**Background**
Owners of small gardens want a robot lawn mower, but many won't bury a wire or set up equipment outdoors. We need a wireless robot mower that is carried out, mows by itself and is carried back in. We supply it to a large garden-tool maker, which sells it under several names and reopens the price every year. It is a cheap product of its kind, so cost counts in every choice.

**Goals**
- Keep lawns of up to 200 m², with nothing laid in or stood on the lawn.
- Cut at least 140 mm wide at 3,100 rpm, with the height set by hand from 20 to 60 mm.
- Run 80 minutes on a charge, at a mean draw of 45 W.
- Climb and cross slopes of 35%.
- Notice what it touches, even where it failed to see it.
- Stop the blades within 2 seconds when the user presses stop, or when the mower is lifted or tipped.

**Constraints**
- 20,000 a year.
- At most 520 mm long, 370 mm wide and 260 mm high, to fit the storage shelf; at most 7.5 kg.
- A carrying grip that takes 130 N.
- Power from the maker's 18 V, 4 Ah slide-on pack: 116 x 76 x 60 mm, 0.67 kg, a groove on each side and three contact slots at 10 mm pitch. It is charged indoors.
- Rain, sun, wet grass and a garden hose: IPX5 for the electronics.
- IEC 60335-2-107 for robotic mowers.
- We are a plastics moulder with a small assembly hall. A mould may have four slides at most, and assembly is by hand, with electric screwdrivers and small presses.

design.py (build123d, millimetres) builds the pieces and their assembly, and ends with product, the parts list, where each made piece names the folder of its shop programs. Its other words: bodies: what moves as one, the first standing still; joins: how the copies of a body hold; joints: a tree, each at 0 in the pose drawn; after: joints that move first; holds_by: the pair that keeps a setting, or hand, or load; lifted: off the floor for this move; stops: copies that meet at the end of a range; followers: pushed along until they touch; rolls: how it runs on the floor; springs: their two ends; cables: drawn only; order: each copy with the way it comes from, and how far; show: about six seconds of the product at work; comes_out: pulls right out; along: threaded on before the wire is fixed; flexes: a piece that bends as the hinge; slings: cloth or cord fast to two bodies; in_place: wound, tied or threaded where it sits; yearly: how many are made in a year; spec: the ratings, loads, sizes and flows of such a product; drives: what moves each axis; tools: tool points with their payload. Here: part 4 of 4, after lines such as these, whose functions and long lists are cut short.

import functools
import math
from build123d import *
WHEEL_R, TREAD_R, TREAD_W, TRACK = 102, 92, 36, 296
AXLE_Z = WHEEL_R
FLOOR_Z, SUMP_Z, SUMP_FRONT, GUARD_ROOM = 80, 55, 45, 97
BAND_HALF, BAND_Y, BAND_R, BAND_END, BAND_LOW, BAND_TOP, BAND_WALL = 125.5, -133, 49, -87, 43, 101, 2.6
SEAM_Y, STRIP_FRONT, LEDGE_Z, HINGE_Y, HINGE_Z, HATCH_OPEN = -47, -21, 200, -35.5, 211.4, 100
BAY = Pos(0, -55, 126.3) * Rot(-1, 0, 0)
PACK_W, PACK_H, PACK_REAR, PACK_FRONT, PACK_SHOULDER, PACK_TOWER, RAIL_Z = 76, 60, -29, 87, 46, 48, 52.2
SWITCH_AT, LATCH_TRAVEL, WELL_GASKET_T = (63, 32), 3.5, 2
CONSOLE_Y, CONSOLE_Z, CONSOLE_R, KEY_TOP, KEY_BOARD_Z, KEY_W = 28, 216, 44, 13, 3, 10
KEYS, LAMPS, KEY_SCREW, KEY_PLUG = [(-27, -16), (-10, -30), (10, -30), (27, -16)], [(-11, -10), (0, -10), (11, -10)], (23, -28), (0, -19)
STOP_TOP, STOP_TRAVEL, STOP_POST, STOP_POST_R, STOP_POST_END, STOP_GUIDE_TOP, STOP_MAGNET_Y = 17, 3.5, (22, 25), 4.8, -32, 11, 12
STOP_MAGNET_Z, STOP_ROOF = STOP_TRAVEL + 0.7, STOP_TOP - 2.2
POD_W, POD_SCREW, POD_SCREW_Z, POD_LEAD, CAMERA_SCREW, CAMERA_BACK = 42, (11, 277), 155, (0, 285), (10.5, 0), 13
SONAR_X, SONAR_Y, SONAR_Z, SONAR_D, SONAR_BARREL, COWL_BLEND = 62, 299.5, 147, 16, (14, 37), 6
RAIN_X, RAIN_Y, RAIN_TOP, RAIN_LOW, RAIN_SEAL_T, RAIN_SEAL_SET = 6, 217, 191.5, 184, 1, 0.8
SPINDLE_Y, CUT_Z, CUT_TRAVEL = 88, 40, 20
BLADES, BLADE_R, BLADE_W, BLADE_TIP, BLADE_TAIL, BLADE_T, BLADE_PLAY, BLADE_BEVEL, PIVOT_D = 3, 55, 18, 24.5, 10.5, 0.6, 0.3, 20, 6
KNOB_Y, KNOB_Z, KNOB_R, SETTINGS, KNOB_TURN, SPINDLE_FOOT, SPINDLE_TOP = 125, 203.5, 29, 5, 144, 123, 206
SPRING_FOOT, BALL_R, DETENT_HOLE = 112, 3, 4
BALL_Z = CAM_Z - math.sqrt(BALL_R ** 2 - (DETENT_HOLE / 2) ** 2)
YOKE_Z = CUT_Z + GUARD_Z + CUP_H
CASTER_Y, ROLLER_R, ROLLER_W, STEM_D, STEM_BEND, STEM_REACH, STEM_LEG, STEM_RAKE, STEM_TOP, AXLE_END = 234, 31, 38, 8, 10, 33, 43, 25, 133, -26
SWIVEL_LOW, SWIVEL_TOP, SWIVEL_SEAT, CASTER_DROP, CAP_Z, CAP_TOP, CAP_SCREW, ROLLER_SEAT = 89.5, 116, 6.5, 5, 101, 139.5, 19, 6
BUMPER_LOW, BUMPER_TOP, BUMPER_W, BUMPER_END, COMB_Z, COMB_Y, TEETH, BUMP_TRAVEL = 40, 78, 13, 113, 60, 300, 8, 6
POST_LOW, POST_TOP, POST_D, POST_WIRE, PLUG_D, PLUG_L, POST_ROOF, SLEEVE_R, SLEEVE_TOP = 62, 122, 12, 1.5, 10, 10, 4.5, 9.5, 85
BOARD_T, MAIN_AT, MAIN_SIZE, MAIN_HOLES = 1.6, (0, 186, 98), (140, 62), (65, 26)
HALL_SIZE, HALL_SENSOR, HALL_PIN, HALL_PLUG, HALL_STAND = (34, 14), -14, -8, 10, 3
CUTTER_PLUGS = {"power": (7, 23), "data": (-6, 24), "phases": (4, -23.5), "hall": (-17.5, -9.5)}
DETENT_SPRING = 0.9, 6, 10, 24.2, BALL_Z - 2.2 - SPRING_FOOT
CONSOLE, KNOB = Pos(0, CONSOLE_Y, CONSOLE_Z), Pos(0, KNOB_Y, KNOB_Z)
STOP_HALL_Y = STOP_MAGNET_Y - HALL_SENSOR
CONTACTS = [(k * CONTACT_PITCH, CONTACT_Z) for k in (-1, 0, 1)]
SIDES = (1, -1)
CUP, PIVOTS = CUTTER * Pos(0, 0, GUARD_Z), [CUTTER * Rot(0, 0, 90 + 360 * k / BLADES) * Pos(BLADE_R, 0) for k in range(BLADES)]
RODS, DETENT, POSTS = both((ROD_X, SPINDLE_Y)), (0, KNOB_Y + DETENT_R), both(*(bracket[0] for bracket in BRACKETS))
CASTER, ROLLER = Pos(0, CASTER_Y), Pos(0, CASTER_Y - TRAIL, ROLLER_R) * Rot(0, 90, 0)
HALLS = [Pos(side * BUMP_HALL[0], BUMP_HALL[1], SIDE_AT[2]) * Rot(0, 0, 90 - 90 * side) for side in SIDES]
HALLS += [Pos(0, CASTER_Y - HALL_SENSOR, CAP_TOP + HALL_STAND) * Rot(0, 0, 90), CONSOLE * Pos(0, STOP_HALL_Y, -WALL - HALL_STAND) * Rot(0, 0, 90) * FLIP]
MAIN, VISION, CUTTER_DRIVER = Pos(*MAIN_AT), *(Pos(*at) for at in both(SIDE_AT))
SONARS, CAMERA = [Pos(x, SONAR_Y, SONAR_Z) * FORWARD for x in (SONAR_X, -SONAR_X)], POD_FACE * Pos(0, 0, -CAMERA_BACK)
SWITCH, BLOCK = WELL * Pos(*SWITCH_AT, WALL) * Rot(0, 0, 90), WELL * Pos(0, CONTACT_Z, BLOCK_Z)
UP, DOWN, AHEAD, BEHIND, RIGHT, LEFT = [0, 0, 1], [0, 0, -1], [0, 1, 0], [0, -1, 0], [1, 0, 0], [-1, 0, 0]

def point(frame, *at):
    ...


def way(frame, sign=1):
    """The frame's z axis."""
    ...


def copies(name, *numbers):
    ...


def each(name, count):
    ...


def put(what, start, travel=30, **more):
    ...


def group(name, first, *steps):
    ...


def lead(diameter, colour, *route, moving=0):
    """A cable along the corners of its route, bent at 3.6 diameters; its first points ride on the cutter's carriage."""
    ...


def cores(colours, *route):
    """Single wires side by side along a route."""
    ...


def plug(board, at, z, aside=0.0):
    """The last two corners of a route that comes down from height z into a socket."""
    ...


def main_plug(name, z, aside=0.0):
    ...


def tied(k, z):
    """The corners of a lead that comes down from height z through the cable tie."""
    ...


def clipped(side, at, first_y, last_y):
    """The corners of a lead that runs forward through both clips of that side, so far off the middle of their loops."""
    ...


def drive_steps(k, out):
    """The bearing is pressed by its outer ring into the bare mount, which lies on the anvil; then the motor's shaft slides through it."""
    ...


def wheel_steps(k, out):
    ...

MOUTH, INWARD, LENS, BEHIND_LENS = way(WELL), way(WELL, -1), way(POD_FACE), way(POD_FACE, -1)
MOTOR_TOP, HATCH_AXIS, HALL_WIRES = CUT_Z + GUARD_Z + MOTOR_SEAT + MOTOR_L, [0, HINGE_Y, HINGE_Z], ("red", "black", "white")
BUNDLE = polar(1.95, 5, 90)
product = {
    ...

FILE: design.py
    # Each wheel bearing's inner ring is bonded to the motor's shaft with a medium-strength anaerobic retaining compound, so that it doesn't creep round and can be drawn off
    "joins": [
        *[[f"{a}-{k}", f"{b}-{k}", how] for k in (1, 2) for a, b, how in (
            ("Wheel bearing outer", "Motor mount", "press"), ("Wheel bearing inner", "Gearmotor shaft", "glue"), ("Wheel seal", "Motor mount", "press"), ("Wheel cover", "Wheel", "snap"),
            ("Roller bearing outer", "Roller half", "press"), ("Bump magnet", "Magnet arm", "glue"), ("Sonar", "Sonar sleeve", "press"), ("Tread", "Wheel", "overmould"))],
        *[[f"{a}-{k}", b, how] for k in (1, 2) for a, b, how in (
            ("Hatch magnet", "Hatch-1", "glue"), ("Catch magnet", "Shell-1", "glue"), ("Swivel bush", "Tub-1", "press"), ("Sonar sleeve", "Shell-1", "press"),
            ("Guide cap", "Shell-1", "press"), ("Hinge pad", "Hinge strip-1", "glue"), ("Slide bush", "Yoke-1", "press"))],
        *[[insert_copy, "Disc-1", "press"] for insert_copy in each("Disc insert", BLADES)],
        ["Hinge pin-1", "Hatch-1", "press"], ["Top cover-1", "Shell-1", "glue"],
        ["Cam-1", "Cam spindle-1", "overmould"], ["Cutter seal-1", "Motor cup-1", "press"], ["Knob clip-1", "Knob-1", "clamp"], ["Cable tie-1", "Tub-1", "tie"],
        ["Stop magnet-1", "Stop button-1", "glue"], ["Vent-1", "Tub-1", "snap"], ["Main switch-1", "Shell-1", "snap"], ["Roller half-1", "Roller half-2", "weld"], ["Label-1", "Hatch-1", "glue"],
        ["Lift magnet-1", "Caster stem-1", "glue"], ["Key film-1", "Key housing-1", "glue"], ["Camera window-1", "Camera pod-1", "glue"]],
    "joints": [
        {"name": "right wheel", "type": "hinge", "on": "chassis", "moves": "right wheel", "at": [TRACK / 2, 0, AXLE_Z], "axis": LEFT},
        {"name": "left wheel", "type": "hinge", "on": "chassis", "moves": "left wheel", "at": [-TRACK / 2, 0, AXLE_Z], "axis": LEFT},
        {"name": "knob", "type": "hinge", "on": "chassis", "moves": "knob", "at": [0, KNOB_Y, KNOB_Z], "axis": DOWN, "range": [-KNOB_TURN, KNOB_TURN], "holds_by": ["Detent ball-1", "Cam-1"]},
        {"name": "detent", "type": "slide", "on": "chassis", "moves": "detent", "at": [*DETENT, BALL_Z], "axis": UP, "range": [-1.2, 0]},
        {"name": "height", "type": "slide", "on": "chassis", "moves": "carriage", "at": [0, SPINDLE_Y, YOKE_Z], "axis": UP, "range": [-CUT_TRAVEL, CUT_TRAVEL]},
        {"name": "cutter", "type": "hinge", "on": "carriage", "moves": "disc", "at": [0, SPINDLE_Y, CUT_Z], "axis": UP},
        *[{"name": f"blade {k}", "type": "hinge", "on": "disc", "moves": f"blade {k}", "at": point(pivot, 0, 0, 0), "axis": UP} for k, pivot in enumerate(PIVOTS, 1)],
        {"name": "caster", "type": "turn-slide", "on": "chassis", "moves": "caster", "at": [0, CASTER_Y, SWIVEL_LOW], "axis": UP, "range": {"slide": [-CASTER_DROP, 0]}, "lifted": True},
        {"name": "roller", "type": "hinge", "on": "caster", "moves": "roller", "at": point(ROLLER, 0, 0, 0), "axis": LEFT},
        # The bumper floats on its springs and gives way sideways too; only its straight way back is a joint
        {"name": "bumper", "type": "slide", "on": "chassis", "moves": "bumper", "at": [*POSTS[0], (POST_LOW + POST_TOP) / 2], "axis": BEHIND, "range": [0, BUMP_TRAVEL], "flexes": "Post spring-1"},
        # The hatch stays where it is let go; two pairs of magnets keep it shut
        {"name": "hatch", "type": "hinge", "on": "chassis", "moves": "hatch", "at": HATCH_AXIS, "axis": LEFT, "range": [0, HATCH_OPEN], "holds_by": ["Hinge pad-1", "Hinge pin-1"]},
        {"name": "battery", "type": "slide", "on": "chassis", "moves": "battery", "at": point(BAY, 0, 0, RAIL_Z), "axis": MOUTH, "range": [0, 100], "comes_out": True,
         "after": {"hatch": HATCH_OPEN, "latch": LATCH_TRAVEL}},
        {"name": "latch", "type": "slide", "on": "battery", "moves": "latch", "at": point(BAY, 0, -10, PACK_H), "axis": way(BAY, -1), "range": [0, LATCH_TRAVEL],
         "holds_by": ["Battery latch-1", "Battery-1"]},
        {"name": "stop", "type": "slide", "on": "chassis", "moves": "stop", "at": point(CONSOLE, 0, STOP_POST[1], 0), "axis": DOWN, "range": [0, STOP_TRAVEL]}],
    "stops": [
        {"joint": "knob", "at": KNOB_TURN, "between": ["Cam-1", "Guide ring-1"]}, {"joint": "knob", "at": -KNOB_TURN, "between": ["Cam-1", "Guide ring-1"]},
        {"joint": "caster.slide", "at": 0, "between": ["Collar-1", "Swivel bush-1"]}, {"joint": "caster.slide", "at": -CASTER_DROP, "between": ["Stem nut-1", "Swivel bush-2"]},
        {"joint": "bumper", "at": BUMP_TRAVEL, "between": ["Bumper-1", "Tub-1"]},
        {"joint": "hatch", "at": 0, "between": ["Hatch-1", "Shell-1"]}, {"joint": "hatch", "at": HATCH_OPEN, "between": ["Hatch-1", "Hinge strip-1"]},
        {"joint": "battery", "at": 0, "between": ["Battery-1", "Battery well-1"]},
        {"joint": "stop", "at": 0, "between": ["Stop washer-1", "Shell-1"]}, {"joint": "stop", "at": STOP_TRAVEL, "between": ["Stop button-1", "Shell-1"]}],
    "followers": [{"joint": "height", "between": ["Yoke-1", "Cam-1"], "toward": -1}, {"joint": "detent", "between": ["Detent ball-1", "Cam-1"], "toward": 1}],
    "springs": [
        {"copy": "Detent spring-1", "from": ["chassis", [*DETENT, SPRING_FOOT]], "to": ["detent", [*DETENT, SPRING_FOOT + DETENT_SPRING[-1]]]},
        {"copy": "Stop spring-1", "from": ["chassis", point(CONSOLE, 0, STOP_HALL_Y, 0)], "to": ["stop", point(CONSOLE, 0, STOP_HALL_Y, STOP_ROOF)]},
        *[{"copy": f"Post spring-{k}", "from": ["bumper", [*at, POST_LOW]], "to": ["chassis", [*at, POST_TOP]]} for k, at in enumerate(POSTS, 1)]],
    "slings": [["Bellows-1", "chassis", "carriage"]],
    "rolls": {"along": AHEAD, "wheels": [["right wheel", "Tread-1"], ["left wheel", "Tread-2"], ["roller", "Roller half-1", "Roller half-2"]]},
    "drives": [
        *[{"joint": joint, "by": [f"Gearmotor-{k}", f"Gearmotor shaft-{k}"], "rated": 1.8, "peak": 4.5, "speed": 198} for k, joint in ((1, "right wheel"), (2, "left wheel"))],
        {"joint": "cutter", "by": ["Cutter motor-1", "Cutter rotor-1"], "rated": 0.12, "peak": 0.23, "speed": 18600}],
    "tools": [{"on": "Disc-1", "at": [0, SPINDLE_Y, CUT_Z], "payload_kg": 0}],
    # Rails: the pack gives 18 V (21 V full), 8 A at most, through the 10 A fuse and the main switch. The power key turns on the 18 V system rail, which the controller
    # holds, and drops at the key or when the pack is low; from it come 5 V 1.5 A, 3.3 V 0.3 A and the cutter board's logic and gate drivers.
    # The 18 V motor rail is on while a latch stands set. Stop, a lost stop magnet or lead, lift and tilt clear it in hardware, and only the OK key sets it again.
    # Wheel motors: 0.7 A rated, 2 A limit, one DRV8871 each; their Hall encoders go to the controller's timers 1 and 3, all in the six-core drive leads.
    # Cutter: 2.8 A rated, 5 A limit, 6 A trip, from the three-phase bridge on the cutter board, by the phase lead; its Hall sensors and thermistor by the Hall lead.
    # When the latch clears, gates on the cutter board short the phases, and the disc stands within 1 s; the latch and the system rail come by the data lead.
    # Stop, lift and both bump sensors: Hall boards on 3.3 V, three-core leads. Sonars: 5 V, trigger and echo. Rain pins: an analogue input.
    # Keys and lamps: the key lead. Camera: to the vision module, which takes 5 V and talks by UART. There is no fan and no brake coil.
    # Each sensor's magnet lies behind its board, north pole toward it, so that the output rises from 1.65 V as it nears: stop 2.2 V at rest and 2.9 pressed
    # (runs from 1.95 to 2.45), lift 2.5 on the lawn and 1.9 lifted (runs over 2.2), bump 2.45 at rest and 2.05 pushed in.
    # The leads to the shell are 150 longer than their routes, so that it can be laid aside; that slack lies ahead of the front clips, in the nose
    "cables": [
        *[lead(2.2, colour, point(BLOCK, x, 0, -12), (x, 68 - x / 4, 179.5), *clipped(1, at, 68 - x / 4, 163), *main_plug("battery", 150, x / 2.5))
          for (x, _), colour, at in zip(CONTACTS, ("red", "yellow", "black"), BUNDLE[1:])],
        *[lead(2.2, "red", point(SWITCH, 2.5 * side, 0, -17.1), (SWITCH_AT[0], -20, 158 + 2.5 * side), *clipped(1, at, 50, 160), *main_plug("switch", 146, 2 * side))
          for side, at in zip(SIDES, BUNDLE[::4])],
        *[lead(4, "black", (16 * side, 15, AXLE_Z), (16 * side, 31, AXLE_Z), (67 * side, 31, AXLE_Z), (67 * side, 62, 118), (67 * side, 128, 132), *main_plug(name, 132))
          for side, name in zip(SIDES, ("right drive", "left drive"))],
        lead(4, "red", *plug(CUTTER_DRIVER, CUTTER_PLUGS["power"], 122)[::-1], *main_plug("cutter power", 122)),
        lead(3, "grey", *plug(CUTTER_DRIVER, CUTTER_PLUGS["data"], 126)[::-1], *main_plug("cutter data", 126)),
        lead(4, "black", (-8, 73, MOTOR_TOP), (-8, 73, 146), *tied(0, 166), *plug(CUTTER_DRIVER, CUTTER_PLUGS["phases"], 114), moving=2),
        lead(3, "grey", (2, 70, MOTOR_TOP), (2, 70, 150), *tied(1, 172), *plug(CUTTER_DRIVER, CUTTER_PLUGS["hall"], 116), moving=2),
        lead(4.2, "grey", point(CONSOLE, *KEY_PLUG, KEY_BOARD_Z), (0, CONSOLE_Y + KEY_PLUG[1], 199), (-68, 9, 199), *clipped(-1, (0, -1), 55, 165), *main_plug("keys", 150)),
        *cores(HALL_WIRES, point(HALLS[3], HALL_PLUG, 0, BOARD_T), (0, 64, 192), *clipped(-1, (0, 1.9), 68, 170), *main_plug("stop", 160)),
        *cores(HALL_WIRES, *plug(HALLS[2], (HALL_PLUG, 0), 160)[::-1], *main_plug("lift", 160)),
        *[wire for board, name in zip(HALLS, ("right bump", "left bump")) for wire in cores(HALL_WIRES, *plug(board, (HALL_PLUG, 0), 118)[::-1], *main_plug(name, 118))],
        *[lead(2.5, "black", point(place, 0, 0, -SONAR_BARREL[1]), point(place, 0, 0, -56), *main_plug(name, 143)) for place, name in zip(SONARS, ("right sonar", "left sonar"))],
        *[lead(1.5, "blue", (side * RAIN_X, RAIN_Y, RAIN_TOP + RAIN_SEAL_SET - 14), (side * RAIN_X, RAIN_Y, 165), *main_plug("rain", 135, side)) for side in SIDES],
        lead(1.8, "black", point(CAMERA, 0, 0, -BOARD_T - 3), (*POD_LEAD, 170.6), (*POD_LEAD, 130), (78, 222, 130), (84, 124, 128), point(VISION, 0, 23, 8)),
        lead(3, "grey", point(VISION, 0, -23, 8), point(VISION, 0, -23, 50), *main_plug("vision", 140))],
    # The cup hangs in the guide ring by its lugs until the yoke is screwed to it, and the cam rests on its ball until the bridge draws it down.
    # The rod screws are tightened last, with the yoke on the rods. Cam and knob stand at the middle click when the housing is closed.
    "order": [
        {"put": ["Tub-1"]}, put("Swivel bush-1", DOWN), put("Swivel bush-2", UP), put("Vent-1", DOWN), put("Service gasket-1", DOWN),
        put("Service cover-1", DOWN), put(each("Service screw", 2), DOWN), put("Nose weight-1", UP, 60), put(each("Weight screw", 2), UP, 60),
        *[put([f"Post spring-{k}", *copies("Post plug", k, k + 4)], DOWN, 70) for k in (1, 2, 3, 4)], put(each("Post O-ring", 4), UP), put(each("Post screw, nylon patch", 4), UP),
        *drive_steps(1, RIGHT), *drive_steps(2, LEFT), put(each("Motor strap", 2), UP, 90), put(each("Strap screw", 4), UP, 90),
        group("roller", "Roller half-1", put("Roller half-2", LEFT), put(["Roller bearing inner-1", "Roller bearing outer-1"], RIGHT), put("Roller spacer-1", LEFT),
              put(["Roller bearing inner-2", "Roller bearing outer-2"], LEFT)),
        group("caster", "Caster stem-1", put("Collar-1", UP, 60), put("Collar-2", LEFT, 60), put("Collar screw, thread lock-1", AHEAD, 10), put("Collar screw, thread lock-2", AHEAD, 10),
              put("Roller shim-1", LEFT, 50), put("@roller", LEFT, 55), put("Roller shim-2", LEFT), put("Axle nut-1", LEFT)),
        put("@caster", DOWN, 70), put("Stem nut-1", UP), put("Lift magnet-1", UP), put("Cap O-ring-1", UP, 50), put("Sensor cap-1", UP, 50), put(each("Cap screw", 2), UP, 50),
        group("cup", "Motor cup-1", put("Cutter seal-1", DOWN), put(each("Cutter O-ring", 3), UP, 80), put(["Cutter motor-1", "Cutter rotor-1"], UP, 100), put(each("Cutter motor sleeve", 3), DOWN),
              put(each("Cutter motor washer", 3), DOWN), put(each("Cutter motor screw, thread lock", 3), DOWN), put("Disc hub-1", DOWN), put("Hub screw, thread lock-1", AHEAD, 20)),
        group("cam", "Cam spindle-1", put("Cam-1", UP, 80)), group("yoke", "Yoke-1", put(each("Slide bush", 2), UP), put(each("Keeper screw", 2), UP)),
        group("height slide", "Guide ring-1", put(each("Guide rod", 2), UP), put(each("Rod screw, thread lock", 2), DOWN), put("Detent spring-1", UP), put("Detent ball-1", UP),
              put("@cup", UP, 170), put("@cam", UP, 80), put("@yoke", UP, 80), put(each("Yoke screw", 2), UP, 70), put("Bridge-1", UP), put(each("Bridge screw, thread lock", 2), UP)),
        put("Bellows-1", UP, 120), put("@height slide", UP, 140), put(each("Ring screw", 4), UP, 110),
        put("Main board-1", UP, 90), put(each("Main board screw", 4), UP, 90), put(["Cutter board-1", "Vision module-1"], UP, 100), put(each("Side board screw", 8), UP, 100),
        put(each("Hall board", 3), UP, 90), put(each("Hall board screw", 3), UP, 90), {"put": ["Cable tie-1"], "in_place": "tied"},
        group("well", "Battery well-1", put(each("Contact", 3), INWARD), put("Contact seal-1", INWARD), put("Contact block-1", INWARD), put(each("Block screw", 2), INWARD),
              put("Well gasket-1", MOUTH)),
        group("stop button", "Stop button-1", put("Stop magnet-1", DOWN)),
        group("keypad", "Key housing-1", put("Key film-1", UP), put("Key mat-1", DOWN), put("Key board-1", DOWN)),
        group("camera", "Camera window-1", put("Camera-1", BEHIND_LENS), put(each("Camera screw", 2), BEHIND_LENS)),
        group("pod", "Camera pod-1", put("@camera", LENS)),
        group("hatch", "Hatch-1", put(each("Hatch magnet", 2), DOWN), put("Label-1", BEHIND), put("Hinge pin-1", RIGHT, 160)),
        group("strip", "Hinge strip-1", put(each("Hinge pad", 2), DOWN)),
        group("knob", "Knob-1", put("Knob grip-1", UP), put(each("Grip screw", 2), DOWN)),
        group("top", "Shell-1", put("Knob O-ring-1", UP), put("@knob", UP), put("Knob clip-1", DOWN),
              put(each("Catch magnet", 2), UP, 120), put("Stop spring-1", UP), put("@stop button", UP), put(each("Stop washer", 2), DOWN), put(each("Stop screw", 2), DOWN),
              put(each("Guide cap", 2), DOWN), put("Hall board-4", DOWN), put("Hall board screw-4", DOWN), put("Key gasket-1", UP), put("@keypad", UP), put(each("Key screw", 2), DOWN),
              put("Pod gasket-1", UP), put("@pod", UP, 40), put(each("Pod screw", 2), DOWN), put(each("Sonar sleeve", 2), AHEAD), put(each("Sonar", 2), AHEAD),
              put(each("Rain seal", 2), UP), put(each("Rain pin", 2), UP), put(each("Rain nut", 2), DOWN), put(each("Cable clip", 4), DOWN), put(each("Clip screw", 4), DOWN),
              {"put": ["@well"], "path": [INWARD, [0, 0, -110]]}, put(each("Well screw", 4), MOUTH, 80), put("Main switch-1", MOUTH, 80),
              put("Battery-1", MOUTH, 150), {"put": ["Battery latch-1"], "path": [[LATCH_TRAVEL * v for v in way(BAY, -1)], [80 * v for v in MOUTH]]},
              put("@hatch", UP, 110), put(each("Strip O-ring", 2), UP), put("@strip", UP), put(each("Strip screw", 2), DOWN, 110), put("Top cover-1", UP, 40)),
        put("Rim seal-1", UP, 120), put(each("Housing O-ring", 10), UP), put("@top", UP, 130), put(each("Housing screw", 10), DOWN, 140),
        put("Band-1", DOWN, 60), put(each("Band screw", 4), DOWN),
        group("bumper", "Bumper-1", put(each("Magnet arm", 2), UP), put(each("Arm screw", 2), DOWN), put(each("Bump magnet", 2), UP)),
        put("@bumper", DOWN, 120), put(copies("Post screw, nylon patch", 5, 6, 7, 8), DOWN, 40), put(each("Post cap", 4), DOWN), put(each("Post cap screw", 4), DOWN),
        put("Guard-1", DOWN), put(each("Guard screw", 3), DOWN),
        group("disc", "Disc-1", put(each("Disc insert", BLADES), DOWN)),
        put("@disc", DOWN), put(each("Disc screw, thread lock", 3), DOWN), put(each("Blade", BLADES), DOWN), put(each("Blade screw, thread lock", BLADES), DOWN),
        *wheel_steps(1, RIGHT), *wheel_steps(2, LEFT)],
    "show": [
        {"move": {"hatch": HATCH_OPEN}, "seconds": 0.8},
        {"move": {"hatch": 0, "knob": -KNOB_TURN / 2}, "seconds": 0.9},
        {"move": {"roll": 400, "cutter": 1800}, "seconds": 2, "steady": True},
        {"move": {"bumper": BUMP_TRAVEL, "cutter": 2160}, "seconds": 0.3},
        {"move": {"bumper": 0, "roll": 150, "caster.turn": 180, "cutter": 3240}, "seconds": 1.2},
        {"move": {"stop": STOP_TRAVEL, "knob": KNOB_TURN, "cutter": 3600}, "seconds": 0.8}],
    # It is rated against water only, IPX4 to IPX5; the first figure of "ip" is an estimate
    "spec": {"grams": 6500, "volts": 18, "watts": 45, "run_hours": 1.33, "ip": 45, "rpm": 3100,
             "work": [{"drive": "knob", "by": "hand", "out": "height", "travel": 2 * CUT_TRAVEL, "newtons": 10}],
             "loads": [{"on": "Band-1", "newtons": 130, "way": UP, "at": [0, -115, SUMP_Z - BAND_WALL]}]},
}
